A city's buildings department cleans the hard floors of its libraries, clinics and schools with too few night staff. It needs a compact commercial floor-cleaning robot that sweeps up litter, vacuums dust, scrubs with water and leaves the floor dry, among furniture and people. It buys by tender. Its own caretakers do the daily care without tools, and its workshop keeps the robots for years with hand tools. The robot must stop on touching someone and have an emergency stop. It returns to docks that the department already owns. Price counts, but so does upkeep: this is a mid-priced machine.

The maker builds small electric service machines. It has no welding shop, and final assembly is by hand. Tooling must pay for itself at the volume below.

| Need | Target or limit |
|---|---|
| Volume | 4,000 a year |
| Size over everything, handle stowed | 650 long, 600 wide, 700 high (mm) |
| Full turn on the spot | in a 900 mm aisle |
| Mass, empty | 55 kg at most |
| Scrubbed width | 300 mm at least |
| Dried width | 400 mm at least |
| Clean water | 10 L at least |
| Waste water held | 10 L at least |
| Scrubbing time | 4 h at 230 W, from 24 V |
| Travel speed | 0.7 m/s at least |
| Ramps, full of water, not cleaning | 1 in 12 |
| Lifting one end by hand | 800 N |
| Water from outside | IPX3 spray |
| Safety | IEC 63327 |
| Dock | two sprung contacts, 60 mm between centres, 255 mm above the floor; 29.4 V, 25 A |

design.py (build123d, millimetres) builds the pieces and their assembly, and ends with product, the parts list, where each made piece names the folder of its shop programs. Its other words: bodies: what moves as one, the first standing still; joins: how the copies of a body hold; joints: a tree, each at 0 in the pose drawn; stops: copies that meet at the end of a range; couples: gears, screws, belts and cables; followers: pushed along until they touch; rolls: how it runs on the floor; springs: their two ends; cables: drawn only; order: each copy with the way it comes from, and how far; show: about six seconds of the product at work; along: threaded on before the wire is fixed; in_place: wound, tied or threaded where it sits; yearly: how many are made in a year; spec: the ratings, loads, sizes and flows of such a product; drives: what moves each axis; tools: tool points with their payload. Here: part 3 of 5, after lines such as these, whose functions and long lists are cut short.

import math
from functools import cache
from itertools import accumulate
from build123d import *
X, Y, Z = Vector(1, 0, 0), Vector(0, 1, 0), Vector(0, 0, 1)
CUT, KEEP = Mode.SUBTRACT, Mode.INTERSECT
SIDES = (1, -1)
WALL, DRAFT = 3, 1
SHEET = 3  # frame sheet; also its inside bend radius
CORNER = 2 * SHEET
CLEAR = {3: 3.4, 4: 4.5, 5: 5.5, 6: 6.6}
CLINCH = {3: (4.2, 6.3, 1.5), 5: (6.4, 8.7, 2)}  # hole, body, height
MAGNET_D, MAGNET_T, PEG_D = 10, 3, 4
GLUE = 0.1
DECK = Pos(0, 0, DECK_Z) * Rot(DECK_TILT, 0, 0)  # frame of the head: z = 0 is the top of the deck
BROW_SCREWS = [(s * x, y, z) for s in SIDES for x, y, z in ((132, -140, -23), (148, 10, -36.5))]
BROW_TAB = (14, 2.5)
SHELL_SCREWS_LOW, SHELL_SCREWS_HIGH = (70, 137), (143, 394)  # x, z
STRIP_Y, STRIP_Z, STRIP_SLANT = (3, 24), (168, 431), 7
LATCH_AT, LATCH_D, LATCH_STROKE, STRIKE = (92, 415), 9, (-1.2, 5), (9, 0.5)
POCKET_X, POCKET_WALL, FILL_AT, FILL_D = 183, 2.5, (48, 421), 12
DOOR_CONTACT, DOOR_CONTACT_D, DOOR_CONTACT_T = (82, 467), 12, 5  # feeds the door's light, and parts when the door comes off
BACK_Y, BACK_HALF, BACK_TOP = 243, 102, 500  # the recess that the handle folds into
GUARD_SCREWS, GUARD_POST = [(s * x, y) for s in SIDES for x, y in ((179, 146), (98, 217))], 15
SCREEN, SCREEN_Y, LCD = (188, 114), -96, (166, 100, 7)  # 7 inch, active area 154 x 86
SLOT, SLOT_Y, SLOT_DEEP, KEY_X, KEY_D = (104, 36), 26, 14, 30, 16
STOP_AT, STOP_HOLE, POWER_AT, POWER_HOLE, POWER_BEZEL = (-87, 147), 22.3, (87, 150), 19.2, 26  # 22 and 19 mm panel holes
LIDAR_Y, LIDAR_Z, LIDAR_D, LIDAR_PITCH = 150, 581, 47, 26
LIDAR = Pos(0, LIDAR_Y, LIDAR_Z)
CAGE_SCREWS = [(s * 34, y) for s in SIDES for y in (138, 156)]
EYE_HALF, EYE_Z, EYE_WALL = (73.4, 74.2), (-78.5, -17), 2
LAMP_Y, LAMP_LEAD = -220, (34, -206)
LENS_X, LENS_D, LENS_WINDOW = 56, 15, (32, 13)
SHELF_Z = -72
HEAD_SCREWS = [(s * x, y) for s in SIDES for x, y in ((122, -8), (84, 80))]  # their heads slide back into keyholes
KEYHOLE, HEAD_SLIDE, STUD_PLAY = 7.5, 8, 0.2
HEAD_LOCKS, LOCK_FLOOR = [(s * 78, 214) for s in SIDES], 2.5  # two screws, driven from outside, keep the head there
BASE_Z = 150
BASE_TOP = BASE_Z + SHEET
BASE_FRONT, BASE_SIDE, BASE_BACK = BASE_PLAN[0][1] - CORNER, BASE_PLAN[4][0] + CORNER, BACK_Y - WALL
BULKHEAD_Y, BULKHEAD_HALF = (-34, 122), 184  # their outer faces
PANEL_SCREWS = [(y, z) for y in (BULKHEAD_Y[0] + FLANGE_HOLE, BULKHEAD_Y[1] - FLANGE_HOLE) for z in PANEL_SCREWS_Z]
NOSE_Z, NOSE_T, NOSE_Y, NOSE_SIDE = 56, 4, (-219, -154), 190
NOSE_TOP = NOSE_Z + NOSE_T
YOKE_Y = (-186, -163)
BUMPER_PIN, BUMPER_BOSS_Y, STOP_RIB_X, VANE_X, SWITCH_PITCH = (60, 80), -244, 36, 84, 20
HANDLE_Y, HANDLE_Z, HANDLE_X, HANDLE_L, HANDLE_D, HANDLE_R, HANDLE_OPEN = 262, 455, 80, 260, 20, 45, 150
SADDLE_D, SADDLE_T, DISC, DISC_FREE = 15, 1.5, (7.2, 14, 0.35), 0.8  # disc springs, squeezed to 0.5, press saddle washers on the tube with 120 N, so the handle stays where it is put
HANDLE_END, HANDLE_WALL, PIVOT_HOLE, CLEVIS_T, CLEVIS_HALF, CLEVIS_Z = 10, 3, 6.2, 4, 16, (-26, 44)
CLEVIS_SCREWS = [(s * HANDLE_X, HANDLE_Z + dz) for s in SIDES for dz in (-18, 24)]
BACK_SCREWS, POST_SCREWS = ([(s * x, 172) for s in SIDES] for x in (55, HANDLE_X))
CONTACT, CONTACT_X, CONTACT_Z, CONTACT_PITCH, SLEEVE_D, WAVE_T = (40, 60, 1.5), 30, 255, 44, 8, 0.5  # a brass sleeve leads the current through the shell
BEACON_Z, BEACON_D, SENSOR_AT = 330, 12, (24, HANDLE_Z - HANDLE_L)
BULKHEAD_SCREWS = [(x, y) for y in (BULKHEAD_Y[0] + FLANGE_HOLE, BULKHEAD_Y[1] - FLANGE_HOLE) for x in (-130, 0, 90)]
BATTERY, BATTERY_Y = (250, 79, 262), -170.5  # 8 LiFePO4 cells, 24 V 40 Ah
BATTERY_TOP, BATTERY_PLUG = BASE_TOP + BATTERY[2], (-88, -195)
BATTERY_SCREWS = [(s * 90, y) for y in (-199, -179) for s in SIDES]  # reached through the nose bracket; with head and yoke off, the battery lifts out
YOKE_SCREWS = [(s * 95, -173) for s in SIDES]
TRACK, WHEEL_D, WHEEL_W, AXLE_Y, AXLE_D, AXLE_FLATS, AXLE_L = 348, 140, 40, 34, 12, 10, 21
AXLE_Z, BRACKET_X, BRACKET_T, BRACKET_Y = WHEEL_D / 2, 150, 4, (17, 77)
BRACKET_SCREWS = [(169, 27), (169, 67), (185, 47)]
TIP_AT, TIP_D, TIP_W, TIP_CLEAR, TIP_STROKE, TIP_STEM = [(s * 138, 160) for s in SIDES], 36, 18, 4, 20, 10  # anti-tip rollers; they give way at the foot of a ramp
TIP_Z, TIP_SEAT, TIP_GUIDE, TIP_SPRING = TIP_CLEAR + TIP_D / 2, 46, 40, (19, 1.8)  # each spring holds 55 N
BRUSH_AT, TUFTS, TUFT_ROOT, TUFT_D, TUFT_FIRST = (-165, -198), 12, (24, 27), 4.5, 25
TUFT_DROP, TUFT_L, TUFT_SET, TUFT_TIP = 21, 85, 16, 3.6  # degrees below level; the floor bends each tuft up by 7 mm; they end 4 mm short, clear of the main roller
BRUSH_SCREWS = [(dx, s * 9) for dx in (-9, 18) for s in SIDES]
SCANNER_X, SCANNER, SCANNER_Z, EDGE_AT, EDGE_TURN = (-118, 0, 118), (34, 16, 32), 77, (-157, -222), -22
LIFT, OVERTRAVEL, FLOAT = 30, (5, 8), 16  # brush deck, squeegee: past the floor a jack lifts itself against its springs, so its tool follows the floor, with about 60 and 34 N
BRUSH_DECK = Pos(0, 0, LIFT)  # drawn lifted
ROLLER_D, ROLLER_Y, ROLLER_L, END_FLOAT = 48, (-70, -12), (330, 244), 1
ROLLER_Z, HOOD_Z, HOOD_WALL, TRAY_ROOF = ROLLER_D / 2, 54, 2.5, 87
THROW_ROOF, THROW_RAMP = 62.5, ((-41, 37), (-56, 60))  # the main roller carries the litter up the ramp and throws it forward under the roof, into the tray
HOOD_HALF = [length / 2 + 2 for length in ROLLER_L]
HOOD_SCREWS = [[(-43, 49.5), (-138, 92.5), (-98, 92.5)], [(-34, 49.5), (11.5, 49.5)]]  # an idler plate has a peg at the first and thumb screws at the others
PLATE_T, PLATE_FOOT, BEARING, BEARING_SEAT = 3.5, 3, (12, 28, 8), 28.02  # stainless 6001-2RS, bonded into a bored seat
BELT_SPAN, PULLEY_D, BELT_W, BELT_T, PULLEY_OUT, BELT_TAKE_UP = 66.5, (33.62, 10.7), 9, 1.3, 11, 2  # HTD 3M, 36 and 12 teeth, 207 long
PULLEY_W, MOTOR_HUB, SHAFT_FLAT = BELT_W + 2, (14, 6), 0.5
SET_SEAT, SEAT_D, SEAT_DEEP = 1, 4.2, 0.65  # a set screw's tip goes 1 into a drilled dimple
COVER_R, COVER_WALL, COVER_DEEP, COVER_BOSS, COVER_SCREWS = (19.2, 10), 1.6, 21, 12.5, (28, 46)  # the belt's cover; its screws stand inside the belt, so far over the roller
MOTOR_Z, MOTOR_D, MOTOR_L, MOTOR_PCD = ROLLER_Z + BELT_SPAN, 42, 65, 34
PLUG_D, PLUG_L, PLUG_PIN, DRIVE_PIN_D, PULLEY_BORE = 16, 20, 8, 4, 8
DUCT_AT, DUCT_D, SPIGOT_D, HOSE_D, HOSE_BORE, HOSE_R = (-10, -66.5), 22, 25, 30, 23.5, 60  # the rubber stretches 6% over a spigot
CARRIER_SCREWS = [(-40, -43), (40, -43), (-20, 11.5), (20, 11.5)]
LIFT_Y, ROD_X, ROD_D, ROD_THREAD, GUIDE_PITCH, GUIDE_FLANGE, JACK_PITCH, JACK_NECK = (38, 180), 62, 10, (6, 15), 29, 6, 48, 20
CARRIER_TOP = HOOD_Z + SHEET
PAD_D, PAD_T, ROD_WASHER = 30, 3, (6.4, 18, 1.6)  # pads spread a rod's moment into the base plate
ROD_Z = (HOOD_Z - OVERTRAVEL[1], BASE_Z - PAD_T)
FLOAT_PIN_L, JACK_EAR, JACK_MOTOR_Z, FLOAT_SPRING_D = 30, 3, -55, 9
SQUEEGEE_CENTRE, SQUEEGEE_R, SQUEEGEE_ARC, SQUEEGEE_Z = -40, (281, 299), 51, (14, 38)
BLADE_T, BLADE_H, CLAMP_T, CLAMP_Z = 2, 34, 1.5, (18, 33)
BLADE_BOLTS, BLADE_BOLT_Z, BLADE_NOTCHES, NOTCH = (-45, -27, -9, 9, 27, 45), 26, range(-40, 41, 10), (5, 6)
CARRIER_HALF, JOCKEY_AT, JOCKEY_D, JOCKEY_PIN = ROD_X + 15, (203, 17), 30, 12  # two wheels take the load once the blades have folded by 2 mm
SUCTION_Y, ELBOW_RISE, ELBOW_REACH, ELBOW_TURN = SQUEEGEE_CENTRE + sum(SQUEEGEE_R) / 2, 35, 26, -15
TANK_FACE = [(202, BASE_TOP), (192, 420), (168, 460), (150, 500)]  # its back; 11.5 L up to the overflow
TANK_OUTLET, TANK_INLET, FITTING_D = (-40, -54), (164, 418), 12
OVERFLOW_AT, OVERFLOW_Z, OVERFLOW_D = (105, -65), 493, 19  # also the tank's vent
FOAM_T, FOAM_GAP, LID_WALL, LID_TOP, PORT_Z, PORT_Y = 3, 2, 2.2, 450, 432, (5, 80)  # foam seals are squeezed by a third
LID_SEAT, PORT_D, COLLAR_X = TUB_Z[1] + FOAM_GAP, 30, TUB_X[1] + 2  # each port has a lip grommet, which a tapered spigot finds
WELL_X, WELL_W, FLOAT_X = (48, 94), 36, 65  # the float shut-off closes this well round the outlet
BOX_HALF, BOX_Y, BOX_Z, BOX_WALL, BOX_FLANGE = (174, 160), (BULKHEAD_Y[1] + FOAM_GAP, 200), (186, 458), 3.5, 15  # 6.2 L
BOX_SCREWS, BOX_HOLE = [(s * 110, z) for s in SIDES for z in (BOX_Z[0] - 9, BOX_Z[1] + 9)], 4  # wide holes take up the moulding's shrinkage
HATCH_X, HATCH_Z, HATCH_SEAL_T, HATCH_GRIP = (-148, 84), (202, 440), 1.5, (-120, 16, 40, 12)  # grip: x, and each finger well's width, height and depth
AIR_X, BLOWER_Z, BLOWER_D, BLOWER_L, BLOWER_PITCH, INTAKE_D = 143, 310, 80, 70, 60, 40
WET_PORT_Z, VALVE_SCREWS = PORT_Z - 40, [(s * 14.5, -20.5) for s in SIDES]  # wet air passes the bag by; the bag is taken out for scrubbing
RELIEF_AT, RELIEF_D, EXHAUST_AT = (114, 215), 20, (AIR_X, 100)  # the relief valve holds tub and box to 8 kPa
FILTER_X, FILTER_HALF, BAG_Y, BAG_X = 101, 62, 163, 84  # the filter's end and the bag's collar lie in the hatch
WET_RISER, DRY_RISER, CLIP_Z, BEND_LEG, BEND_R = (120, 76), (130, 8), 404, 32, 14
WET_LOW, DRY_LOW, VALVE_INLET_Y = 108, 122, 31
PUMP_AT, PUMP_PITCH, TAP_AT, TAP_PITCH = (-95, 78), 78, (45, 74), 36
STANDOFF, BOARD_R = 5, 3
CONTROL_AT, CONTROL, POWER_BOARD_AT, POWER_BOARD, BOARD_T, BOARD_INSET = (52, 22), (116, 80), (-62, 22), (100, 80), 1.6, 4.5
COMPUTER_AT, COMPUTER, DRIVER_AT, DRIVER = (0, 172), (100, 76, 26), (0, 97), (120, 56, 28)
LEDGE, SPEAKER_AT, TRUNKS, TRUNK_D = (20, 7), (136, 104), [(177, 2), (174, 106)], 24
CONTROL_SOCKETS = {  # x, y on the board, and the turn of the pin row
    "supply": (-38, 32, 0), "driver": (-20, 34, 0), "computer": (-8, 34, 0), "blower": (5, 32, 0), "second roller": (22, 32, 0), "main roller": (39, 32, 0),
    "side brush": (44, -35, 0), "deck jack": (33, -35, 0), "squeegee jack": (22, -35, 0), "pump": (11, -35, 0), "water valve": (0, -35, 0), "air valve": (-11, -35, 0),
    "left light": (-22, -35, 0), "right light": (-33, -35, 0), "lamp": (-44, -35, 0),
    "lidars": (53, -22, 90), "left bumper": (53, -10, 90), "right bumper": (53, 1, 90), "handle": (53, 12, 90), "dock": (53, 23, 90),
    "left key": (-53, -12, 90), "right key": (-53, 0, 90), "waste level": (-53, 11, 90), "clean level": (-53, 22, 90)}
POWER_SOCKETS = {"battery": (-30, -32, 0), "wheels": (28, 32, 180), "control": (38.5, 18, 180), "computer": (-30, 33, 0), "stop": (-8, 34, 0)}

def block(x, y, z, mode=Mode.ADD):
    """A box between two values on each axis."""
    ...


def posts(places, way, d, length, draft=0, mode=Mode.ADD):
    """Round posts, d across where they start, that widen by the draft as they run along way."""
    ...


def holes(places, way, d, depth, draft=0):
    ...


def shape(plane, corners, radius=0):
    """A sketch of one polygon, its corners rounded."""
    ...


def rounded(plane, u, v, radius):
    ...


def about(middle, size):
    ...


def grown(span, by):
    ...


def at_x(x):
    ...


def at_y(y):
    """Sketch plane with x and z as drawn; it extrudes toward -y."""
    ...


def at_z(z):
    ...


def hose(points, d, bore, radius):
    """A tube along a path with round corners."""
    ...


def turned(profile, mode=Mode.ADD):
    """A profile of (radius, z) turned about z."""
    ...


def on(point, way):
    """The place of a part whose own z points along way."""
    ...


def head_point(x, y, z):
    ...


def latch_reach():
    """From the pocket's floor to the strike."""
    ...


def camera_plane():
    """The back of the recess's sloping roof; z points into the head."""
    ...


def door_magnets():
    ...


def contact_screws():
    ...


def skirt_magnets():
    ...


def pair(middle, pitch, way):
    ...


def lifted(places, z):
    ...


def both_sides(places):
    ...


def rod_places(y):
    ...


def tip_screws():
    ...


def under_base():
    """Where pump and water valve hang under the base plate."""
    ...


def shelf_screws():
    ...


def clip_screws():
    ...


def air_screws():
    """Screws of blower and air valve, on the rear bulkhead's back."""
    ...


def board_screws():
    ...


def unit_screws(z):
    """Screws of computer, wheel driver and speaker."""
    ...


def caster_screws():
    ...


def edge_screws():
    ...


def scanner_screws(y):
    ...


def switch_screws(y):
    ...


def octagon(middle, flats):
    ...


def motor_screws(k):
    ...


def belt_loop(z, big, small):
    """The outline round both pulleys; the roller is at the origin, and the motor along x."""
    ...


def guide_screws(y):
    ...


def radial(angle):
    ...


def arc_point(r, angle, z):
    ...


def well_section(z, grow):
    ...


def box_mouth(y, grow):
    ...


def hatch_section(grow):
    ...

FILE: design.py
def make_tip_fork():
    """Its stem is square where it is guided, and its shoulder ends the stroke."""
    half, shoulder = TIP_W / 2 + 1, BASE_Z - TIP_GUIDE - TIP_STROKE
    with BuildPart() as p:
        extrude(shape(at_x(0), [(-6, TIP_Z - 6), (6, TIP_Z - 6), (11, TIP_SEAT), (-11, TIP_SEAT)], 2), amount=half + 2.5, both=True)
        block(about(0, 2 * half), (-20, 20), (0, TIP_SEAT - 3), CUT)
        posts([(-half, 0, TIP_Z)], X, 6, 2 * half)
        posts([(0, 0, TIP_SEAT)], Z, 14, shoulder - TIP_SEAT)
        extrude(rounded(at_z(shoulder), about(0, TIP_STEM), about(0, TIP_STEM), 1), amount=BASE_TOP - shoulder)
        holes([(0, 0, BASE_TOP)], -Z, *ROD_THREAD)
    return p.part


def plain_wheel(d, wide, hub):
    posts([(0, 0, -wide / 2)], Z, d, wide)
    fillet(edges().filter_by(GeomType.CIRCLE), 3)
    posts([(0, 0, -hub / 2)], Z, 11, hub)
    holes([(0, 0, -hub / 2)], Z, 6.1, hub)


def make_tip_roller():
    with BuildPart() as p:
        plain_wheel(TIP_D, TIP_W, TIP_W + 1.6)
    return p.part


def make_squeegee_wheel():
    with BuildPart() as p:
        plain_wheel(JOCKEY_D, JOCKEY_PIN - 2, JOCKEY_PIN - 0.4)
    return p.part


def make_brush_gearmotor():
    with BuildPart() as p:
        extrude(rounded(Plane.XY, (-15, 31), (-13, 13), 3), amount=24)
        posts([(31, 0, 12.5)], X, 24, 32)
        holes(lifted(BRUSH_SCREWS, 0), Z, 3, 6)
        turned([(0, 0), (3.05, 0), (3.05, 5), (10.05, 5), (10.05, 15.1), (0, 15.1)], CUT)
    return p.part


def make_brush_shaft():
    with BuildPart() as p:
        turned([(0, -19), (3, -19), (3, 5.05), (10, 5.05), (10, 15), (0, 15)])
        block((2.5, 4), (-4, 4), (-19, -6), CUT)
        holes([(0, 0, -19)], Z, 3, 8)
    return p.part


def make_tuft():
    """As the floor bends it."""
    drop, root, free = math.radians(TUFT_DROP), TUFT_D / 2 + 0.05, TUFT_L - TUFT_SET
    bend = (TUFT_L * math.sin(drop) - TUFT_ROOT[1]) / math.cos(drop) + TUFT_TIP
    with BuildPart() as p:
        turned([(0, 0), (root, 1.4), (root, TUFT_SET), (0, TUFT_SET)])
        for t in (0, 1 / 3, 2 / 3, 1):
            with BuildSketch(at_z(TUFT_SET + free * t)):
                with Locations((0, bend * (3 - t) * t * t / 2)):
                    Circle(root + (TUFT_TIP - root) * t)
        loft()
    return p.part


def roller_core(length):
    for s in SIDES:
        holes([(0, 0, s * length / 2)], -Z * s, PLUG_D, PLUG_L - 2 + END_FLOAT)
    block(about(0, 4.2), about(0, 25), (length / 2 - PLUG_PIN - 1 - END_FLOAT, length), CUT)  # the drive pin's slot


def make_main_roller():
    length, r = ROLLER_L[0], ROLLER_D / 2
    with BuildPart() as rows:
        with BuildSketch(at_z(3 - length / 2)) as s:
            Circle(r)
            with PolarLocations(r, 6):
                Circle(9.5, mode=CUT)
        add(Solid.extrude_linear_with_rotation(s.sketch.face(), (0, 0, 0), (0, 0, length - 6), 90))
    with BuildPart() as p:
        add(rows.part)
        posts([(0, 0, -length / 2)], Z, 32, length)
        roller_core(length)
    return p.part


def make_second_roller():
    length = ROLLER_L[1]
    with BuildPart() as p:
        posts([(0, 0, 3 - length / 2)], Z, ROLLER_D, length - 6)
        posts([(0, 0, -length / 2)], Z, 32, length)
        roller_core(length)
    return p.part


def motor_holes():
    return [(z - MOTOR_Z, y - ROLLER_Y[0], 0) for y, z in motor_screws(0)]


def make_roller_motor():
    """Its face is at z = 0, and its x is up."""
    with BuildPart() as p:
        turned([(0, 2), (11, 2), (11, 0), (MOTOR_D / 2, 0), (MOTOR_D / 2, 2 - MOTOR_L), (MOTOR_D / 2 - 2, -MOTOR_L), (0, -MOTOR_L)])
        turned([(0, 2), (2.55, 2), (2.55, -8), (10.4, -8), (10.4, -45), (0, -45)], CUT)
        holes(motor_holes(), -Z, 3, 6)
    return p.part


def make_roller_motor_rotor():
    with BuildPart() as p:
        turned([(0, PULLEY_OUT + PULLEY_W), (2.5, PULLEY_OUT + PULLEY_W), (2.5, -8.05), (10, -8.05), (10, -44.95), (0, -44.95)])
        block((2.5 - SHAFT_FLAT, 3), (-3, 3), (PLATE_T, PULLEY_OUT + PULLEY_W), CUT)
    return p.part


def make_roller_pulley():
    with BuildPart() as p:
        posts([(0, 0, 0)], Z, PULLEY_D[0], PULLEY_W)
        holes([(0, 0, 0)], Z, PULLEY_BORE, PULLEY_W)
        holes([(0, 0, PULLEY_W / 2)], -X, 4, 10)
        holes([(-10, 0, PULLEY_W / 2)], -X, 4.3, PULLEY_D[0])
    return p.part


def make_motor_pulley():
    """Its hub lies toward the motor, and its flanges guide the belt."""
    rim, hub, length = PULLEY_D[1] / 2, MOTOR_HUB[0] / 2, MOTOR_HUB[1]
    with BuildPart() as p:
        turned([(2.5, -length), (hub, -length), (hub, 0.5), (rim, 0.5), (rim, PULLEY_W - 0.5), (hub, PULLEY_W - 0.5), (hub, PULLEY_W + 0.5), (2.5, PULLEY_W + 0.5)])
        holes([(0, 0, -length / 2)], X, 3, hub + 1)
    return p.part


def make_belt():
    with BuildPart() as p:
        for grow, mode in ((BELT_T, Mode.ADD), (0, CUT)):
            extrude(belt_loop(0, *[d / 2 + grow for d in PULLEY_D]), amount=BELT_W, dir=Z, mode=mode)
    return p.part


def bearing_ring(radii):
    turned([(radii[0], 0), (radii[1], 0), (radii[1], BEARING[2]), (radii[0], BEARING[2])])


def make_bearing_outer():
    with BuildPart() as p:
        bearing_ring((8.6, BEARING[1] / 2))
    return p.part


def make_bearing_inner():
    with BuildPart() as p:
        bearing_ring((BEARING[0] / 2, 8.55))
    return p.part


def flanged_sleeve(d, length):
    with BuildSketch() as s:
        Circle(20)
        Rectangle(25, 40, mode=KEEP)
    extrude(s.sketch, amount=GUIDE_FLANGE)
    posts([(0, 0, 0)], Z, d, length)
    holes(pair((0, 0, 0), GUIDE_PITCH, Y), Z, 4, GUIDE_FLANGE)


def make_linear_bearing():
    with BuildPart() as p:
        flanged_sleeve(19, 55)
        holes([(0, 0, 0)], Z, ROD_D + 0.08, 55)
    return p.part


def make_tip_guide():
    with BuildPart() as p:
        flanged_sleeve(22, TIP_GUIDE)
        extrude(rounded(Plane.XY, about(0, TIP_STEM + 0.1), about(0, TIP_STEM + 0.1), 1), amount=TIP_GUIDE, mode=CUT)
    return p.part


def make_jack():
    """It hangs by its ears; z = 0 is the base plate."""
    foot = CARRIER_TOP + LIFT - BASE_Z
    with BuildPart() as p:
        extrude(rounded(at_z(-FLOAT_PIN_L), about(0, JACK_PITCH + 14), (-17, 17), 6), amount=JACK_EAR)
        posts([(0, 0, foot)], Z, 30, -foot - FLOAT)
        posts([(0, 0, -FLOAT)], Z, JACK_NECK, 9)  # floats through the base plate
        extrude(rounded(at_z(-34), (-17, 17), (-17, 24), 8), amount=-28)
        posts([(0, 24, JACK_MOTOR_Z)], Y, 25, 36)
        holes(pair((0, 0, -FLOAT_PIN_L), JACK_PITCH, X), Z, CLEAR[6], JACK_EAR)
        holes([(0, 0, foot)], Z, 10.1, 54)
    return p.part


def make_jack_ram():
    with BuildPart() as p:
        posts([(0, 0, 0)], Z, 10, 53)
        holes([(0, 0, 0)], Z, 5, 12)
    return p.part

def make_battery():
    with BuildPart() as p:
        extrude(rounded(Plane.XY, about(0, BATTERY[0]), about(0, BATTERY[1]), 8), amount=BATTERY[2])
        holes([(x, y - BATTERY_Y, 0) for x, y in BATTERY_SCREWS], Z, 5, 10)
        holes([(x, y - BATTERY_Y, BATTERY[2]) for x, y in YOKE_SCREWS], -Z, 5, 10)
        block(about(BATTERY_PLUG[0], 44), about(BATTERY_PLUG[1] - BATTERY_Y, 16), (BATTERY[2], BATTERY[2] + 10))  # keyed socket
    return p.part


def make_scanner():
    """It looks along -y from its back at y = 0."""
    with BuildPart() as p:
        extrude(rounded(at_y(0), about(0, SCANNER[0]), about(0, SCANNER[2]), 3), amount=SCANNER[1])
        extrude(rounded(at_y(-SCANNER[1]), (-14, 14), (-11, 4), 3), amount=-1, mode=CUT)
        holes(pair((0, 0, 11), 24, X), -Y, CLEAR[3], SCANNER[1])
        holes(pair((0, -9, 11), 24, X), -Y, 6.2, SCANNER[1])
    return p.part


def make_edge_lidar():
    with BuildPart() as p:
        extrude(rounded(Plane.XY, (-11, 11), (-5, 5), 2), amount=30)
        holes([(s * 5, -5, 18) for s in SIDES], Y, 7, 1)
        holes([(s * 7, 0, 0) for s in SIDES], Z, 3, 6)
    return p.part


def make_bumper_switch():
    with BuildPart() as p:
        block((-7, 7), (-13, 0), (-7, 7))
        block((-4, 4), (-3, 0), about(0, SWITCH_PITCH + 8))
        block((-2.5, 2.5), (-13, -4), (-7, 7), CUT)
        holes(pair((0, 0, 0), SWITCH_PITCH, Z), -Y, CLEAR[3], 3)
    return p.part


def make_bumper_pin():
    """z = 0 is its shoulder; its head stops on the nose bracket's back wall."""
    length = NOSE_Y[1] - BUMPER_BOSS_Y
    with BuildPart() as p:
        turned([(0, -11), (3, -11), (3, 0), (3.98, 0), (3.98, length), (6.5, length), (6.5, length + 5.5), (0, length + 5.5)])
        socket(length + 5.5, 4, 3)
    return p.part


def shoulder_screw(length):
    """ISO 7379, 6 across; z = 0 is its shoulder."""
    turned([(0, -9.5), (2.5, -9.5), (2.5, 0), (2.99, 0), (2.99, length), (5, length), (5, length + 4.5), (0, length + 4.5)])
    socket(length + 4.5, 3, 2.4)


def make_float_pin():
    with BuildPart() as p:
        shoulder_screw(FLOAT_PIN_L)
    return p.part


def make_wheel_pin():
    with BuildPart() as p:
        shoulder_screw(JOCKEY_PIN)
    return p.part


def make_thumb_screw(d, length):
    """DIN 653."""
    r, high = d / 2, 0.8 * d + 0.3
    with BuildPart() as p:
        turned([(0, -length), (r - 0.5, -length), (r, 0.5 - length), (r, 0), (2 * d, 0), (2 * d, high - 0.5), (2 * d - 0.5, high), (0, high)])
    return p.part


def make_bumper_bush():
    """It is short, so the bumper can rock when a corner is hit."""
    with BuildPart() as p:
        turned([(4.1, 0), (7.5, 0), (7.5, 1), (5.04, 1), (5.04, 5.5), (4.8, 6), (4.1, 6)])
    return p.part


def make_lidar_base():
    with BuildPart() as p:
        turned([(0, 0), (LIDAR_D / 2, 0), (LIDAR_D / 2, 24), (4, 24), (4, 28), (7, 28), (7, 31), (0, 31)])
        holes(pair((0, 0, 0), LIDAR_PITCH, X), Z, 3, 6)
    return p.part


def make_lidar_head():
    with BuildPart() as p:
        turned([(4.05, 24.1), (22, 24.1), (22, 44), (21, 45), (0, 45), (0, 31.1), (7.05, 31.1), (7.05, 27.95), (4.05, 27.95)])
        holes([(s * 7, -24, 35) for s in SIDES], Y, 9, 5)
    return p.part


def make_screen():
    with BuildPart() as p:
        extrude(rounded(Plane.XY, about(0, SCREEN[0]), about(0, SCREEN[1]), 2), amount=-WALL)
        block(about(0, LCD[0]), about(0, LCD[1]), (-WALL - LCD[2], -WALL))
    return p.part


def make_camera():
    """It looks along -z."""
    with BuildPart() as p:
        extrude(rounded(Plane.XY, (-67, 67), (-12, 12), 6), amount=20)
        holes([(x, 1, 0) for x in (-LENS_X, 0, LENS_X)], Z, 11, 1)
    return p.part


def make_stop_button():
    with BuildPart() as p:
        turned([(0, -38), (10, -38), (10, -18), (11, -18), (11, 0), (14, 0), (14, 2), (9, 2), (9, 3), (16, 3), (16.5, 5), (16.5, 9), (15, 11), (9, 12), (0, 12.3)])
    return p.part


def panel_button(d, bezel, high):
    turned([(0, -22), (d / 2, -22), (d / 2, 0), (bezel / 2, 0), (bezel / 2, high), (bezel / 2 - 2, high), (bezel / 2 - 2, high - 1), (bezel / 2 - 2.8, high - 1), (bezel / 2 - 2.8, high), (0, high)])


def make_power_button():
    with BuildPart() as p:
        panel_button(POWER_HOLE - 0.2, POWER_BEZEL, WALL + 0.3)
    return p.part


def make_mode_button():
    with BuildPart() as p:
        panel_button(KEY_D, 24, 3)
    return p.part


def panel_nut(d):
    extrude(shape(Plane.XY, octagon((0, 0), d + 6)), amount=3)
    holes([(0, 0, 0)], Z, d, 3)


def make_stop_nut():
    with BuildPart() as p:
        panel_nut(STOP_HOLE - 0.3)
    return p.part


def make_power_nut():
    with BuildPart() as p:
        panel_nut(POWER_HOLE - 0.2)
    return p.part


def make_mode_nut():
    with BuildPart() as p:
        panel_nut(KEY_D)
    return p.part


def cased_unit(size):
    """A finned case with an ear at each end."""
    block(about(0, size[0]), about(0, size[1]), (0, size[2]))
    extrude(rounded(Plane.XY, about(0, size[0] + 24), (-10, 10), 4), amount=3)
    holes(pair((0, 0, 0), size[0] + 12, X), Z, CLEAR[3], 3)
    with Locations((0, 0, size[2])):
        with GridLocations(8, 0, int(size[0] // 8) - 1, 1):
            Box(5, size[1], 14, mode=CUT)
    block(about(0, size[0]), (-size[1] / 2, LEDGE[0] - size[1] / 2), (size[2] - LEDGE[1], size[2]), CUT)
    block(about(0, size[0] - 8), about(LEDGE[0] / 2 - size[1] / 2, 11), (size[2] - LEDGE[1] - 4, size[2]), CUT)  # row of keyed sockets


def make_computer():
    with BuildPart() as p:
        cased_unit(COMPUTER)
    return p.part


def make_wheel_driver():
    with BuildPart() as p:
        cased_unit(DRIVER)
    return p.part


def make_speaker():
    with BuildPart() as p:
        extrude(rounded(at_x(-9), (-20, 20), (0, 46), 3), amount=18)
        extrude(rounded(Plane.XY, (-6, 6), (-31, 31), 3), amount=3)
        holes(pair((0, 0, 0), 50, Y), Z, CLEAR[3], 3)
        holes([(9, 0, 27)], -X, 33, 5, -55)
    return p.part


def make_led_strip():
    with BuildPart() as p:
        block(about(sum(STRIP_Y) / 2, 10), grown(STRIP_Z, -12), (0, 2))
    return p.part


def make_lamp_leds():
    with BuildPart() as p:
        block((-40, 40), (0, 2), (0, 6))
    return p.part


def make_beacon():
    with BuildPart() as p:
        turned([(0, 4), (BEACON_D / 2, 4), (BEACON_D / 2, 0), (10, 0), (10, -12), (0, -12)])
    return p.part


def make_handle_sensor():
    with BuildPart() as p:
        block((-7, 7), (-6, 0), (-12, 12))
    return p.part


def make_level_sensor():
    """y = 0 bears on the bulkhead."""
    with BuildPart() as p:
        extrude(rounded(at_y(0), (-18, 18), (-10, 10), 8), amount=-6.5, taper=30)
    return p.part


def make_door_contact():
    with BuildPart() as p:
        posts([(0, 0, 0)], Z, DOOR_CONTACT_D, DOOR_CONTACT_T)
    return p.part


def make_ring_terminal():
    """Its barrel points along y."""
    with BuildPart() as p:
        posts([(0, 0, 0)], Z, 9, 0.8)
        block((-2.5, 2.5), (0, 10), (0, 0.8))
        posts([(0, 8, 3)], Y, 6, 9)
        holes([(0, 0, 0)], Z, 4.3, 0.8)
    return p.part


def make_grommet():
    r = TRUNK_D / 2
    with BuildPart() as p:
        turned([(r - 2, -1.5), (r + 2, -1.5), (r + 2, 0), (r, 0), (r, SHEET), (r + 2, SHEET), (r + 2, SHEET + 1.5), (r - 2, SHEET + 1.5)])
    return p.part


def make_cable_clip():
    """It hangs from z = 0; cables pass along y."""
    with BuildPart() as p:
        block((-16, 16), (-8, 8), (-1.5, 0))
        block((-12.5, 12.5), (-4, 4), (-16.5, 0))
        block((-11, 11), (-4, 4), (-15, -1.5), CUT)
    return p.part


def make_blower():
    """Its inlet face is at z = 0, and its outlet points along -y."""
    r, outlet = BLOWER_D / 2, BULKHEAD_Y[1] - SHEET - EXHAUST_AT[1]
    with BuildPart() as p:
        turned([(18, -11), (INTAKE_D / 2, -11), (INTAKE_D / 2, 0), (r, 0), (r, 32), (r - 8, 38), (r - 8, BLOWER_L - 3), (r - 11, BLOWER_L), (0, BLOWER_L), (0, 28), (r - 3, 28), (r - 3, 10), (18, 10)])
        posts([(0, 3 - r, outlet)], -Y, SPIGOT_D, 21)
        holes([(0, 6 - r, outlet)], -Y, 20, 25)
        holes(pair((0, 0, 0), BLOWER_PITCH, Y), Z, 4, 8)
        holes([(0, 0, 28)], Z, 6.1, 12)
        holes([(0, 0, 34)], Z, 24.4, 26)
    return p.part


def make_blower_rotor():
    with BuildPart() as p:
        turned([(0, 22), (33, 22), (33, 25), (3, 25), (3, 34.05), (12, 34.05), (12, 59.95), (0, 59.95)])
        with Locations((0, 0, 17)):
            with PolarLocations(23, 7):
                Box(20, 1.5, 10, rotation=(0, 0, 25))
    return p.part


def make_filter():
    """Its collar is pushed over the blower's intake, down to y = 0."""
    with BuildPart() as p:
        block(about(0, 2 * FILTER_HALF), (8, 28), (-48, 48))
        posts([(AIR_X - FILTER_X, 0, 0)], Y, INTAKE_D + 6, 8)
        block(about(0, 2 * FILTER_HALF - 4), (9, 13), (-44, 44), CUT)
        holes([(AIR_X - FILTER_X, 0, 0)], Y, INTAKE_D - 0.06, 8)
        holes([(AIR_X - FILTER_X, 0, 0)], Y, INTAKE_D - 8, 9)
        with Locations(Plane((0, 28, 0), x_dir=Z, z_dir=Y)):  # pleats
            with GridLocations(8, 0, 11, 1):
                Box(4, 2 * FILTER_HALF - 6, 26, mode=CUT)
    return p.part


def make_air_valve():
    """It opens either the brush deck (-y) to the bag (+y, above) or the waste tank (-x) to the dust box (+y, below); y = 0 bears on the bulkhead."""
    tank_y, inlet_y, wet = PORT_Y[1] - BULKHEAD_Y[1] + SHEET, VALVE_INLET_Y - BULKHEAD_Y[1] + SHEET, WET_PORT_Z - PORT_Z
    with BuildPart() as p:
        extrude(rounded(at_y(0), (-20, 20), (wet - 16, 19), 5), amount=57)
        posts([(0, 0, 0)], Y, HOSE_D, 22)
        posts([(0, 0, wet)], Y, HOSE_D, SHEET + 1)
        hose([(0, -57, 0), (0, inlet_y, 0), (0, inlet_y, -BEND_LEG)], SPIGOT_D, 21, BEND_R)
        posts([(0, tank_y, 0)], -X, SPIGOT_D, AIR_X - WET_RISER[0] + BEND_LEG)
        chamfer(p.edges().group_by(Axis.X)[0], 1.8)
        posts([(0, tank_y, 0)], -X, HOSE_D + 4, AIR_X - COLLAR_X - 1.3)  # the lid stops on this
        holes([(0, 22, 0)], -Y, 21, 79)
        holes([(0, tank_y, 0)], -X, 21, 100)
        holes([(0, tank_y, 0)], -Z, 20, -wet)
        holes([(0, tank_y - 11, wet)], Y, 21, 100)
        holes([(x, 0, z) for x, z in VALVE_SCREWS], -Y, 4, 8)
    return p.part


def make_bag_pipe():
    """Its socket is pushed over the air valve's outlet, down to y = 0."""
    y = BAG_Y - BULKHEAD_Y[1] - 4
    with BuildPart() as p:
        hose([(0, 15, 0), (0, y, 0), (BAG_X - 12 - AIR_X, y, 0)], HOSE_D, HOSE_D - 4, 17)
        posts([(0, 0, 0)], Y, HOSE_D + 4, 17)
        holes([(0, 0, 0)], Y, HOSE_D - 0.06, 15)
        holes([(0, 0, 0)], Y, HOSE_D - 4, 17)
    return p.part


def make_relief_valve():
    """z = 0 bears on the bulkhead."""
    r = RELIEF_D / 2 + 0.3
    with BuildPart() as p:
        turned([(6, 2), (r + 2, 2), (r + 2, 0), (r, 0), (r, -6), (r - 1, -8), (r - 1, -20), (0, -20), (0, -3), (6, -3)])
    return p.part


def make_float_shutoff():
    """A screen cage under a plug, which fills the lid's well from z = 0 up; the ball inside rises to the seat."""
    at = (FLOAT_X, PORT_Y[1])
    with BuildPart() as p:
        extrude(well_section(0, -GLUE), amount=4, taper=0.6)
        posts([(*at, 0)], -Z, 30, 48)
        holes([(*at, -2)], -Z, 27, 44)
        holes([(*at, -2)], Z, 20, 6)
        with Locations((*at, -20)):
            with PolarLocations(14, 8):
                Box(6, 7, 30, mode=CUT)
    return p.part


def make_dust_bag():
    """Drawn slack; it swells to fill the box."""
    y0, y1, neck, beside = BULKHEAD_Y[1] + 11, BOX_Y[1] - 9, BLOWER_Z + 58, FILTER_X - FILTER_HALF - 6
    edge = lambda t: [(-148 + t, BOX_Z[0] + 12 + t), (beside - t, BOX_Z[0] + 12 + t), (beside - t, neck + t), (BAG_X - t, neck + t), (BAG_X - t, BOX_Z[1] - 7 - t), (-148 + t, BOX_Z[1] - 7 - t)]
    with BuildPart() as p:
        extrude(shape(at_y(y0), edge(0), 3), amount=y0 - y1, taper=1)
        extrude(shape(at_y(y0 + 1), edge(1.1), 2), amount=y0 - y1 + 2, taper=1, mode=CUT)
        holes([(BAG_X, BAG_Y, PORT_Z)], -X, HOSE_D - 0.8, 4)
    return p.part


def make_box_seal():
    with BuildPart() as p:
        extrude(box_mouth(BOX_Y[0], 4), amount=FOAM_T)
        extrude(box_mouth(BOX_Y[0], -3), amount=FOAM_T, mode=CUT)
    return p.part


def make_hatch_seal():
    with BuildPart() as p:
        extrude(hatch_section(14), amount=-HATCH_SEAL_T)
        extrude(hatch_section(2), amount=-HATCH_SEAL_T, mode=CUT)
    return p.part


def make_port_grommet():
    """z = 0 bears on the lid's collar; the lip lies inward."""
    r = PORT_D / 2 + 0.2
    with BuildPart() as p:
        turned([(14.5, 1), (r + 1.8, 1), (r + 1.8, 0), (r, 0), (r, -7), (SPIGOT_D / 2 - 0.4, -7), (SPIGOT_D / 2 - 0.4, -6), (13.2, -4)])
    return p.part


def make_hose_bend():
    """One leg points along z and one along x."""
    with BuildPart() as p:
        hose([(0, 0, BEND_LEG), (0, 0, 0), (BEND_LEG, 0, 0)], SPIGOT_D, 20, BEND_R)
        chamfer([p.edges().group_by(axis)[-1].sort_by(SortBy.RADIUS)[-1] for axis in (Axis.X, Axis.Z)], 2)
    return p.part


def make_wet_hose():
    x, y = WET_RISER
    with BuildPart() as p:
        hose([(x, PORT_Y[0], PORT_Z - BEND_LEG / 2), (x, PORT_Y[0], 285), (x, y, 190), (x, y, WET_LOW + BEND_LEG / 2)], HOSE_D, HOSE_BORE, HOSE_R)
    return p.part


def make_exhaust_hose():
    with BuildPart() as p:
        posts([(*EXHAUST_AT, BASE_Z - 3)], Z, HOSE_D, BLOWER_Z - BLOWER_D / 2 - BASE_Z + 1)
        holes([(*EXHAUST_AT, BASE_Z - 3)], Z, HOSE_BORE, BLOWER_Z)
    return p.part


def duct_way():
    return (Vector(DRY_RISER) - Vector(DUCT_AT)).normalized()


def make_dry_hose():
    y = VALVE_INLET_Y
    with BuildPart() as p:
        hose([(AIR_X, y, PORT_Z - BEND_LEG / 2), (AIR_X, y, 385), (154, y, 345), (154, y, 220), (*DRY_RISER, 180), (*DRY_RISER, DRY_LOW + BEND_LEG / 2)], HOSE_D, HOSE_BORE, HOSE_R)
    return p.part


def make_elbow():
    with BuildPart() as p:
        hose([(0, 0, 0), (0, 0, ELBOW_RISE), (ELBOW_REACH, 0, ELBOW_RISE)], HOSE_D, HOSE_BORE, 17)
    return p.part


def make_hose_clip():
    """y = 0 bears on the bulkhead."""
    y = PORT_Y[0] - BULKHEAD_Y[0] - SHEET
    with BuildPart() as p:
        block((-29, 29), (0, 3), (-7, 7))
        block((-8, 8), (0, y), (-7, 7))
        posts([(0, y, -7)], Z, HOSE_D + 4, 14)
        holes([(0, y, -7)], Z, HOSE_D, 14)
        holes(pair((0, 0, 0), 46, X), Y, CLEAR[3], 3)
    return p.part


def barb(at, way):
    posts([at], way, 6, 12)
    holes([Vector(at) + way * 12], -way, 4, 14)


def make_pump():
    """It hangs from z = 0."""
    with BuildPart() as p:
        extrude(rounded(Plane.XY, about(0, PUMP_PITCH + 12), (-12, 12), 4), amount=-3)
        posts([(-32, 0, -20)], X, 36, 40)
        block((6, 32), (-19, 19), (-40, 0))
        holes(pair((0, 0, 0), PUMP_PITCH, X), -Z, CLEAR[3], 3)
        for y in (-12, 12):
            barb((32, y, -28), X)
    return p.part


def make_water_valve():
    with BuildPart() as p:
        extrude(rounded(Plane.XY, (-8, 8), about(0, TAP_PITCH + 12), 4), amount=-3)
        block((-11, 11), (-11, 11), (-38, 0))
        holes(pair((0, 0, 0), TAP_PITCH, Y), -Z, CLEAR[3], 3)
        barb((-11, 0, -28), -X)
        barb((11, 0, -28), X)
    return p.part


def make_tank_fitting():
    """Rubber grommet with a hose tail and a strainer; z = 0 bears on the wall."""
    with BuildPart() as p:
        turned([(2, 16), (3, 16), (3, 4), (9, 4), (9, 0), (FITTING_D / 2 + 0.5, 0), (FITTING_D / 2 + 0.5, -10), (FITTING_D / 2 - 1, -12), (2, -12)])
    return p.part


def make_overflow_pipe():
    """z = 0 bears under the tank."""
    r, top = OVERFLOW_D / 2, OVERFLOW_Z - BASE_TOP
    with BuildPart() as p:
        turned([(6.5, -9), (8, -9), (8, -4), (r + 3, -4), (r + 3, 0), (r + 0.5, 0), (r + 0.5, 10), (8, 13), (8, top), (6.5, top)])
    return p.part


def make_level_probe():
    """z = 0 bears on the tank's top."""
    r, foot = FITTING_D / 2 + 0.5, BASE_TOP + 8 - TANK_FACE[-1][1]
    with BuildPart() as p:
        turned([(0, 5), (9, 5), (9, 0), (r, 0), (r, -8), (4, -12), (4, foot), (0, foot)])
    return p.part


def make_latch_body():
    """z = 0 bears on the pocket's floor, and two barbed legs snap behind it."""
    r, behind = LATCH_D / 2 - 0.05, -POCKET_WALL - 0.1
    with BuildPart() as p:
        turned([(r - 0.9, -10), (r - 0.4, -10), (r + 0.45, behind - 0.5), (r + 0.45, behind), (r, behind), (r, 0), (r + 1, 0), (r + 1, 12), (3.05, 12), (3.05, 0.5), (0, 0.5), (0, 0), (r - 0.9, 0)])
        block(about(0, 2 * LATCH_D), about(0, 6), (-10, 0), CUT)
    return p.part


def make_latch_plunger():
    """Its magnet is at z = 0."""
    with BuildPart() as p:
        turned([(0, 0), (1, 0), (3, -0.8), (3, 0.5 - LATCH_STROKE[0] - latch_reach()), (0, 0.5 - LATCH_STROKE[0] - latch_reach())])
    return p.part


def make_strike():
    with BuildPart() as p:
        posts([(0, 0, 0)], Z, *STRIKE)
    return p.part


def make_saddle_washer():
    """The tube's axis is its y axis."""
    with BuildPart() as p:
        posts([(0, 0, HANDLE_D / 2 + SADDLE_T)], -Z, SADDLE_D, 6)
        holes([(0, -SADDLE_D, 0)], Y, HANDLE_D, 2 * SADDLE_D)
        holes([(0, 0, 0)], Z, 6.4, HANDLE_D)
    return p.part


def make_disc_spring():
    """At its free height; its rim lies at z = 0."""
    bore, rim, t = DISC
    with BuildPart() as p:
        turned([(bore / 2, DISC_FREE - t), (rim / 2, 0), (rim / 2, t), (bore / 2, DISC_FREE)])
    return p.part


def make_gallery_plug():
    with BuildPart() as p:
        turned([(0, 0), (3.4, 0), (3.4, 6.5), (2.6, 8), (0, 8)])
    return p.part


def make_fill_coupling():
    with BuildPart() as p:
        turned([(3, 18), (6, 18), (7, 14), (6, 13), (6, 10), (7, 9), (7, 4), (9.5, 4), (9.5, 0), (FILL_D / 2, 0), (FILL_D / 2, -18), (0, -18), (0, -16), (3, -16)])
        holes([(0, 0, -12)], -Y, 6, FILL_D)  # push-in port
    return p.part


def make_fill_nut():
    with BuildPart() as p:
        panel_nut(FILL_D)
    return p.part


def make_feed_barb():
    with BuildPart() as p:
        turned([(1.5, -5.5), (2.5, -5.5), (2.5, 0), (4.5, 0), (4.5, 3), (3, 3), (3, 13), (1.5, 13)])
    return p.part


def make_handle_plug():
    r = HANDLE_D / 2 - HANDLE_WALL + 0.05
    with BuildPart() as p:
        turned([(0, 0), (r, 0), (r, -5), (r - 0.6, -6), (r - 1.6, -6), (r - 1.6, -1.5), (0, -1.5)])
    return p.part


def make_handle_buffer():
    with BuildPart() as p:
        posts([(0, 0, 0)], Z, 14, HANDLE_Y - HANDLE_D / 2 - BACK_Y, -10)
    return p.part


# ================================================================ standard parts
def socket(z, flats, deep):
    with BuildSketch(at_z(z)) as s:
        RegularPolygon(flats / 2, 6, major_radius=False)
    extrude(s.sketch, amount=-deep, mode=CUT)


@cache
def make_screw(name):
    """ISO7380, ISO4762, ISO4026 or TAPPING; z = 0 bears on the work."""
    kind, size = name.split()
    d, length = (float(v) for v in size.lstrip("M").split("x"))
    r, point = d / 2, 0.8 * d if kind == "TAPPING" else 0.12 * d
    shank = [(0, -length), (0.1 * d if kind == "TAPPING" else r - point, -length), (r, point - length), (r, 0)]
    head = {"ISO7380": [(0.95 * d, 0), (0.95 * d, 0.08 * d), (0.86 * d, 0.22 * d), (0.4 * d, 0.55 * d)], "ISO4762": [(0.75 * d + 0.5, 0), (0.75 * d + 0.5, 0.9 * d), (0.67 * d + 0.5, d)],
            "TAPPING": [(3.3, 0), (3.3, 1.7), (2.25, 2.9)], "ISO4026": []}[kind]
    top = head[-1][1] if head else 0
    with BuildPart() as p:
        turned([*shank, *head, (0, top)])
        socket(top, d * (0.8 if kind == "ISO4762" else 0.55), 0.4 * d)
    return p.part


def make_nut(d, flats, high):
    with BuildPart() as p:
        with BuildSketch():
            RegularPolygon(flats / 2, 6, major_radius=False)
            Circle(d / 2, mode=CUT)
        extrude(amount=high)
    return p.part


def make_clinch_nut(size):
    shank, body, high = CLINCH[size]
    with BuildPart() as p:
        turned([(size / 2, -0.9), (shank / 2, -0.9), (shank / 2, 0), (body / 2, 0), (body / 2, high), (size / 2, high)])
    return p.part


def make_stud(d, length):
    with BuildPart() as p:
        turned([(0, 0), (d / 2, 0), (d / 2, length - 0.6), (d / 2 - 0.6, length), (0, length)])
    return p.part


def make_ring(bore, d, z):
    """Washers, inserts and standoffs."""
    with BuildPart() as p:
        turned([(bore / 2, z[0]), (d / 2, z[0]), (d / 2, z[1]), (bore / 2, z[1])])
    return p.part


def make_dowel(d, length):
    with BuildPart() as p:
        turned([(0, 0), (0.4 * d, 0), (d / 2, 0.1 * d), (d / 2, length - 0.1 * d), (0.4 * d, length), (0, length)])
    return p.part


def make_magnet():
    with BuildPart() as p:
        posts([(0, 0, 0)], Z, MAGNET_D, MAGNET_T)
    return p.part


def make_e_clip():
    with BuildPart() as p:
        turned([(2.5, 0), (5.5, 0), (5.5, 0.7), (2.5, 0.7)])
        block((0, 6), (-2.1, 2.1), (0, 1), CUT)
    return p.part


# ================================================================ places
HEAD_UP = Plane(DECK).z_dir
LEFTWARD, RIGHTWARD = Rot(0, 90, 0), Rot(0, -90, 0)
PIVOT = Pos(0, HANDLE_Y, HANDLE_Z)
LAMP = DECK * Pos(0, LAMP_Y, EYE_Z[0] + EYE_WALL + 0.45)
BLADE_STACK = BLADE_T + CLAMP_T
LIFTS = (BRUSH_DECK, Pos())  # brush deck, squeegee
DECK_ELBOW = Plane(Vector(*DUCT_AT, THROW_ROOF + LIFT), duct_way(), Z)
SQUEEGEE_ELBOW = Plane(Pos(0, SUCTION_Y, SQUEEGEE_Z[1]) * Rot(0, 0, ELBOW_TURN))


def roller_end(k, side, out=0):
    """On a roller's axis, from the end of its hood; z points outward."""
    return BRUSH_DECK * Pos(side * (HOOD_HALF[k] + out), ROLLER_Y[k], ROLLER_Z) * (LEFTWARD if side > 0 else RIGHTWARD)


def motor_face(k, out=0):
    return roller_end(k, -1, out) * Pos(BELT_SPAN, 0, 0)


def thumb_places():
    return [BRUSH_DECK * on((HOOD_HALF[k] + PLATE_T, *q), X) for k in range(2) for q in HOOD_SCREWS[k][1:]]


def jockey_place(side, out=0):
    return on((side * (CARRIER_HALF + CORNER + out), *JOCKEY_AT), X * side)


def bend_places():
    """Into the waste lid, and under the base plate to squeegee and brush deck."""
    return [Plane((WET_RISER[0], PORT_Y[0], PORT_Z), -X, -Z), Plane((*WET_RISER, WET_LOW), Y, Z), Plane((*DRY_RISER, DRY_LOW), -duct_way(), Z)]


def pivot_places(out):
    """On each side of each of the handle's legs, so far from the tube's axis."""
    return [PIVOT * Location(Plane((s * HANDLE_X + t * out, 0, 0), x_dir=Y, z_dir=X * t)) for s in SIDES for t in SIDES]


def wheel_place(side):
    return Pos(side * BRACKET_X, AXLE_Y, AXLE_Z) * (LEFTWARD if side > 0 else RIGHTWARD)


def bumper_line(side, y):
    return on((side * BUMPER_PIN[0], y, BUMPER_PIN[1]), Y)


def on_shelf(at, up=0):
    return DECK * Pos(*at, SHELF_Z + up)


def magnet_places():
    door = [(Vector(-p.X, p.Y, p.Z), -X) for p in door_magnets()]
    return [on(p, way) for p, way in door + [(Vector(s * p.X, p.Y, p.Z), X * s) for s in SIDES for p in skirt_magnets()]]


def door_contact(half):
    """The frame's half (0) and the door's (1)."""
    return on((-BULKHEAD_HALF - CORNER - half * DOOR_CONTACT_T, *DOOR_CONTACT), -X)


def terminal_place(x, up=0):
    """On a charging plate's upper screw, against the sleeve."""
    return Location(Plane((x, BASE_BACK - up, CONTACT_Z + CONTACT_PITCH / 2), x_dir=X, z_dir=-Y))

@cache
def fastenings():
    """Each set of screws: its size, and where each head bears, with z toward the driver. All are stainless, and those without a lock nut are precoated with thread lock."""
    at = lambda places, way, frame=Pos(): [frame * on(p, way) for p in places]
    across = lambda places, y: [(x, y, z) for x, z in places]
    under, tapping = SHELF_Z - SHEET, "TAPPING 3.5x13"
    sets = {
        "bulkheads": ("ISO7380 M5x8", at(lifted(BULKHEAD_SCREWS, BASE_Z), -Z)),
        "wheels": ("ISO7380 M5x10", at(lifted(both_sides(BRACKET_SCREWS), BASE_TOP), Z)),
        "shelf": ("ISO7380 M5x8", at(lifted(shelf_screws(), SHELF_Z), Z, DECK)),
        "battery": ("ISO7380 M5x12", at(lifted(BATTERY_SCREWS, BASE_Z), -Z)),
        "yoke": ("ISO7380 M5x12", at(lifted(YOKE_SCREWS, BATTERY_TOP + SHEET), Z)),
        "rods": ("ISO7380 M6x20", at(lifted([p for y in LIFT_Y for p in rod_places(y)], BASE_TOP + PAD_T), Z)),
        "rod ends": ("ISO7380 M6x12", at(lifted([p for y in LIFT_Y for p in rod_places(y)], ROD_Z[0] - ROD_WASHER[2]), -Z)),
        "tip guides": ("ISO7380 M4x10", at(tip_screws(), Z)),
        "head locks": ("ISO7380 M3x8", at(lifted(HEAD_LOCKS, SHELF_Z + LOCK_FLOOR), Z, DECK)),
        "hung units": ("ISO7380 M3x6", at([p - Z * 3 for p in under_base()], -Z)),
        "shelf units": ("ISO7380 M3x8", at(unit_screws(SHELF_Z + 3), Z, DECK)),
        "air": ("ISO7380 M4x10", at(air_screws(), Y)),
        "back": ("ISO7380 M3x6", at(across(BACK_SCREWS, BACK_Y), Y)),
        "posts": ("ISO7380 M4x12", at(across(POST_SCREWS, BASE_BACK), Y)),
        "caster": ("ISO7380 M4x12", at(lifted(caster_screws(), NOSE_TOP), Z)),
        "dust box": ("ISO7380 M3x8", at(across(BOX_SCREWS, BOX_Y[0] + WALL), Y)),
        "clip": ("ISO7380 M3x6", at([p + Y * 3 for p in clip_screws()], Y)),
        "clevises": ("ISO7380 M4x20", at(across(CLEVIS_SCREWS, BACK_Y + CLEVIS_T), Y)),
        "contacts": ("ISO7380 M4x12", at(across(contact_screws(), BACK_Y + CONTACT[2]), Y)),
        "hoods": ("ISO7380 M4x10", at(lifted(CARRIER_SCREWS, CARRIER_TOP), Z, BRUSH_DECK)),
        "blades": ("ISO7380 M4x35", [on(arc_point(SQUEEGEE_R[1] + BLADE_STACK, a, BLADE_BOLT_Z), radial(a)) for a in BLADE_BOLTS]),
        "brush motor": ("ISO7380 M3x8", at(BRUSH_SCREWS, -Z, Pos(*BRUSH_AT, NOSE_Z))),
        "brush hub": ("ISO7380 M3x8", at([(*BRUSH_AT, 38)], -Z)),
        "edge lidar": ("ISO7380 M3x8", at(edge_screws(), -Z)),
        "scanners": ("ISO7380 M3x12", at(scanner_screws(NOSE_Y[0] - 9), -Y)),
        "cage": ("ISO7380 M3x12", at(lifted(CAGE_SCREWS, -2 * WALL), -Z, DECK)),
        "switches": ("ISO7380 M3x6", at(switch_screws(NOSE_Y[0] - 3), -Y)),
        "boards": ("ISO7380 M3x6", at(lifted(board_screws(), SHELF_Z + STANDOFF + BOARD_T), Z, DECK)),
        "lidar": ("ISO7380 M3x6", at(pair((0, 0, -2.5), LIDAR_PITCH, X), -Z, LIDAR)),
        "shell foot": (tapping, at(across(both_sides([SHELL_SCREWS_LOW]), BASE_FRONT + SHEET), Y)),
        "shell top": (tapping, at(across(both_sides([SHELL_SCREWS_HIGH]), YOKE_Y[0] - SHEET + STUD_PLAY), Y)),
        "guard": ("ISO7380 M4x8", at(lifted(GUARD_SCREWS, BASE_Z - WALL), -Z)),
        "brow": (tapping, at([(x, y, z - BROW_TAB[1]) for x, y, z in BROW_SCREWS], -Z, DECK)),
        "head": (tapping, at(lifted(HEAD_SCREWS, under - STUD_PLAY), -Z, DECK)),
        "panel": (tapping, at([(BULKHEAD_HALF + SHEET, y, z) for y, z in PANEL_SCREWS], -X)),
    }
    for k in range(2):
        sets[f"jack {k}"] = ("ISO7380 M5x10", at([(0, LIFT_Y[k], HOOD_Z)], -Z, LIFTS[k]))
        sets[f"guides {k}"] = ("ISO7380 M4x10", at(lifted(guide_screws(LIFT_Y[k]), HOOD_Z), -Z, LIFTS[k]))
        sets[f"tip stem {k}"] = ("ISO7380 M6x12", at([(*TIP_AT[k], BASE_TOP + ROD_WASHER[2])], Z))
        sets[f"plates {k}"] = ("ISO7380 M4x12", at([(-HOOD_HALF[k] - PLATE_T, *q) for q in HOOD_SCREWS[k]], -X, BRUSH_DECK))
        sets[f"cover {k}"] = (tapping, [roller_end(k, -1, PLATE_T + COVER_BOSS + COVER_WALL) * Pos(x, 0, 0) for x in COVER_SCREWS])
        sets[f"motor {k}"] = ("ISO7380 M3x8", [motor_face(k, PLATE_T) * Pos(q) for q in motor_holes()])
        sets[f"roller pulley {k}"] = ("ISO4026 M4x6", [roller_end(k, -1, PULLEY_OUT) * on((SET_SEAT - PULLEY_BORE / 2 - 6, 0, PULLEY_W / 2), -X)])
        sets[f"motor pulley {k}"] = ("ISO4026 M3x4", [motor_face(k, PULLEY_OUT) * on((2.5 - SHAFT_FLAT + 4, 0, -MOTOR_HUB[1] / 2), X)])
    return sets


def screws_of(size):
    return [place * make_screw(size) for kind, places in fastenings().values() if kind == size for place in places]


def screw_name(size):
    return {"ISO7380": "Screw", "ISO4026": "Set screw", "TAPPING": "Tapping screw"}[size.split()[0]] + " " + size.split()[1]


def screws(*sets):
    """The names of the copies in these sets."""
    sizes = [(name, size) for name, (size, places) in fastenings().items() for _ in places]
    return [f"{screw_name(size)}-{[s for _, s in sizes[: k + 1]].count(size)}" for k, (name, size) in enumerate(sizes) if name in sets]


NUTS = {  # the sets of screws that end in each kind of nut, and the thickness that they clamp
    "Clinch nut M5": {"bulkheads": 2 * SHEET, "wheels": SHEET + BRACKET_T, "shelf": 2 * SHEET},
    "Clinch nut M3": {"shelf units": SHEET + 3, "head locks": SHEET + LOCK_FLOOR},
    "Lock nut M4": {"blades": SQUEEGEE_R[1] - SQUEEGEE_R[0] + 2 * BLADE_STACK + 0.05, "caster": NOSE_T + 3}}


def nut_places(kind):
    return [place * Pos(0, 0, -grip) * Rot(180, 0, 0) for name, grip in NUTS[kind].items() for place in fastenings()[name][1]]


def nuts(name):
    """The names of the nuts on a set of screws."""
    kind = next(kind for kind in NUTS if name in NUTS[kind])
    sets = [each for each in NUTS[kind] for _ in fastenings()[each][1]]
    return [f"{kind}-{n}" for n, each in enumerate(sets, 1) if each == name]


def copies(places, piece):
    return [place * piece for place in places]


# ================================================================ harness and hoses
def cable(d, *corners, finish="black rubber"):
    """Straight runs with round corners. A link's name among the corners says that the rest moves with it; the corner after it is a wide, slack loop."""
    link, stations = "frame", []
    for corner in corners:
        if isinstance(corner, str):
            link = corner
        else:
            stations.append((link, Vector(corner)))
    legs = [b[1] - a[1] for a, b in zip(stations, stations[1:])]
    through = [(*stations[0], legs[0])]
    for (before, _), (link, p), a, b in zip(stations, stations[1:], legs, legs[1:]):
        half, u, v = math.radians(a.get_angle(b) / 2), a.normalized(), b.normalized()
        back = 3.4 * d * math.tan(half) if link == before else 0.55 * min(a.length, b.length)
        crown = [(link, p + (v - u).normalized() * back * math.tan(half / 2), u + v)] if link == before and half > 0.4 else []
        through += [(before, p - u * back, u), *crown, (link, p + v * back, v)] if back > 2 else [(link, p, u + v)]
    through.append((*stations[-1], legs[-1]))
    return {"d": d, "finish": finish, "through": [[link, [round(v, 2) for v in p], [round(v, 3) for v in way.normalized()]] for link, p, way in through]}


def twin(d, *corners, apart=(0.3, 0.55, 0)):
    """Plus and minus, side by side."""
    return [cable(d, *[Vector(c) + Vector(apart) * d * s for c in corners], finish=colour) for s, colour in zip(SIDES, ("red rubber", "black rubber"))]


def flex_hose(bend, link, elbow):
    """Corrugated stretch hose from a bend under the base plate to the elbow on a lift."""
    ends = ("frame", bend.from_local_coords((BEND_LEG, 0, 0)), bend.x_dir), (link, elbow.from_local_coords((ELBOW_REACH, 0, ELBOW_RISE)), -elbow.x_dir)
    return {"d": HOSE_D - 2, "finish": HOSE, "through": [[body, list(at), list(way)] for body, at, way in ends]}


def rise(board, socket, high):
    """From a socket straight up, to a height in the head."""
    x, y = board[0] + socket[0], board[1] + socket[1]
    return [head_point(x, y, SHELF_Z + STANDOFF + BOARD_T), head_point(x, y, high)]


def control(name, high=-47):
    return rise(CONTROL_AT, CONTROL_SOCKETS[name], high)


def power(name, high=-28):
    return rise(POWER_BOARD_AT, POWER_SOCKETS[name], high)


def ledge(unit, size, x, high):
    """From the row of sockets on a cased unit straight up."""
    y = unit[1] - size[1] / 2 + LEDGE[0] / 2
    return [head_point(x, y, SHELF_Z + size[2] - LEDGE[1] - 4), head_point(x, y, high)]


def computer(x, high):
    return ledge(COMPUTER_AT, COMPUTER, x, high)


def driver(x, high):
    return ledge(DRIVER_AT, DRIVER, x, high)


def contact_lead(half):
    """Forward from a half of the door's connector."""
    middle = door_contact(half).position - X * DOOR_CONTACT_T / 2
    return [middle - Y * DOOR_CONTACT_D / 2, middle - Y * 22]


def lane(k):
    return Vector(math.sin(k * math.pi / 3), math.cos(k * math.pi / 3)) * 6 * (k < 6)


def over_edge(k, y):
    """Over the shelf's left edge and down behind the side panel."""
    return [head_point(126, y + 26 + lane(k).Y, -48), Vector(163, y + 26, 492) + lane(k) * 0.6, Vector(TRUNKS[0][0], y, 445) + lane(k)]


def front_trunk(k):
    return [*over_edge(k, TRUNKS[0][1]), Vector(*TRUNKS[0], UNDER_Z) + lane(k)]


def rear_trunk(k):
    return [*over_edge(k, 17), *[Vector(p) + lane(k) for p in ((TRUNKS[0][0], 17, 250), (*TRUNKS[1], 190), (*TRUNKS[1], UNDER_Z))]]


def to_nose(k):
    return [*front_trunk(k), Vector(TRUNKS[0][0], -172, UNDER_Z) + lane(k)]


UNDER_Z, SIDE_BY_SIDE, WATER, HOSE = 141, (0.8, 0, 0), "#cfe3ee plastic", "black rubber"
REAR_RUN, NOSE_RUN, PLUG_TOP = TRUNKS[1][1] + 4, NOSE_Y[0] - 10, BATTERY_TOP + 10
ROLLER_MOTORS = [motor_face(k, -MOTOR_L).position for k in range(2)]
CAMERA_BACK = Plane(DECK * Location(camera_plane()))

# Rails, all from the 24 V 40 Ah battery, which the power button switches (60 A; its protection keeps the charging plates dead until the dock feeds 29.4 V, 25 A):
#   24 V wheels, 30 A fuse, through a relay that the stop button's first contact holds in: wheel driver, 2 x 15 A peak. It feeds both hub motors, their encoders
#     and their brakes (0.4 A each, 6 mm cables); the brakes set when this rail drops, and the stop button's second contact makes the driver short the windings too
#   24 V cleaning, 15 A fuse, through a second relay on the same contact: control board, which senses this rail and wants a reset after a stop. From it, each on its fuse:
#     roller motors (2.5 A each) and suction motor (6.3 A), which have their drivers inside; pump, water valve and air valve (0.3 A each);
#     and current-limited H-bridges for both jacks and the side brush (1 A each)
#   24 V logic, 5 A fuse: the wheel driver's logic, LED strips, and the control board's 5 V 2 A and 3.3 V for lidars, bumper switches, handle sensor, dock receiver, keys,
#     the waste tub's level sensor, which stops the blower, and the clean tank's probe, which stops the pump and calls out a full tank
#   12 V 3 A from the power board: computer, which feeds screen, camera, top lidar and speaker; CAN joins it to control board, wheel driver and obstacle lidars
# The leads to the head have slack to be plugged in with the head held 130 mm up.
CABLES = [
    *twin(4.5, (*BATTERY_PLUG, PLUG_TOP), (*BATTERY_PLUG, 452), (-90, -164, 507), (-92, -70, 514), *power("battery", -26)[::-1], apart=SIDE_BY_SIDE),
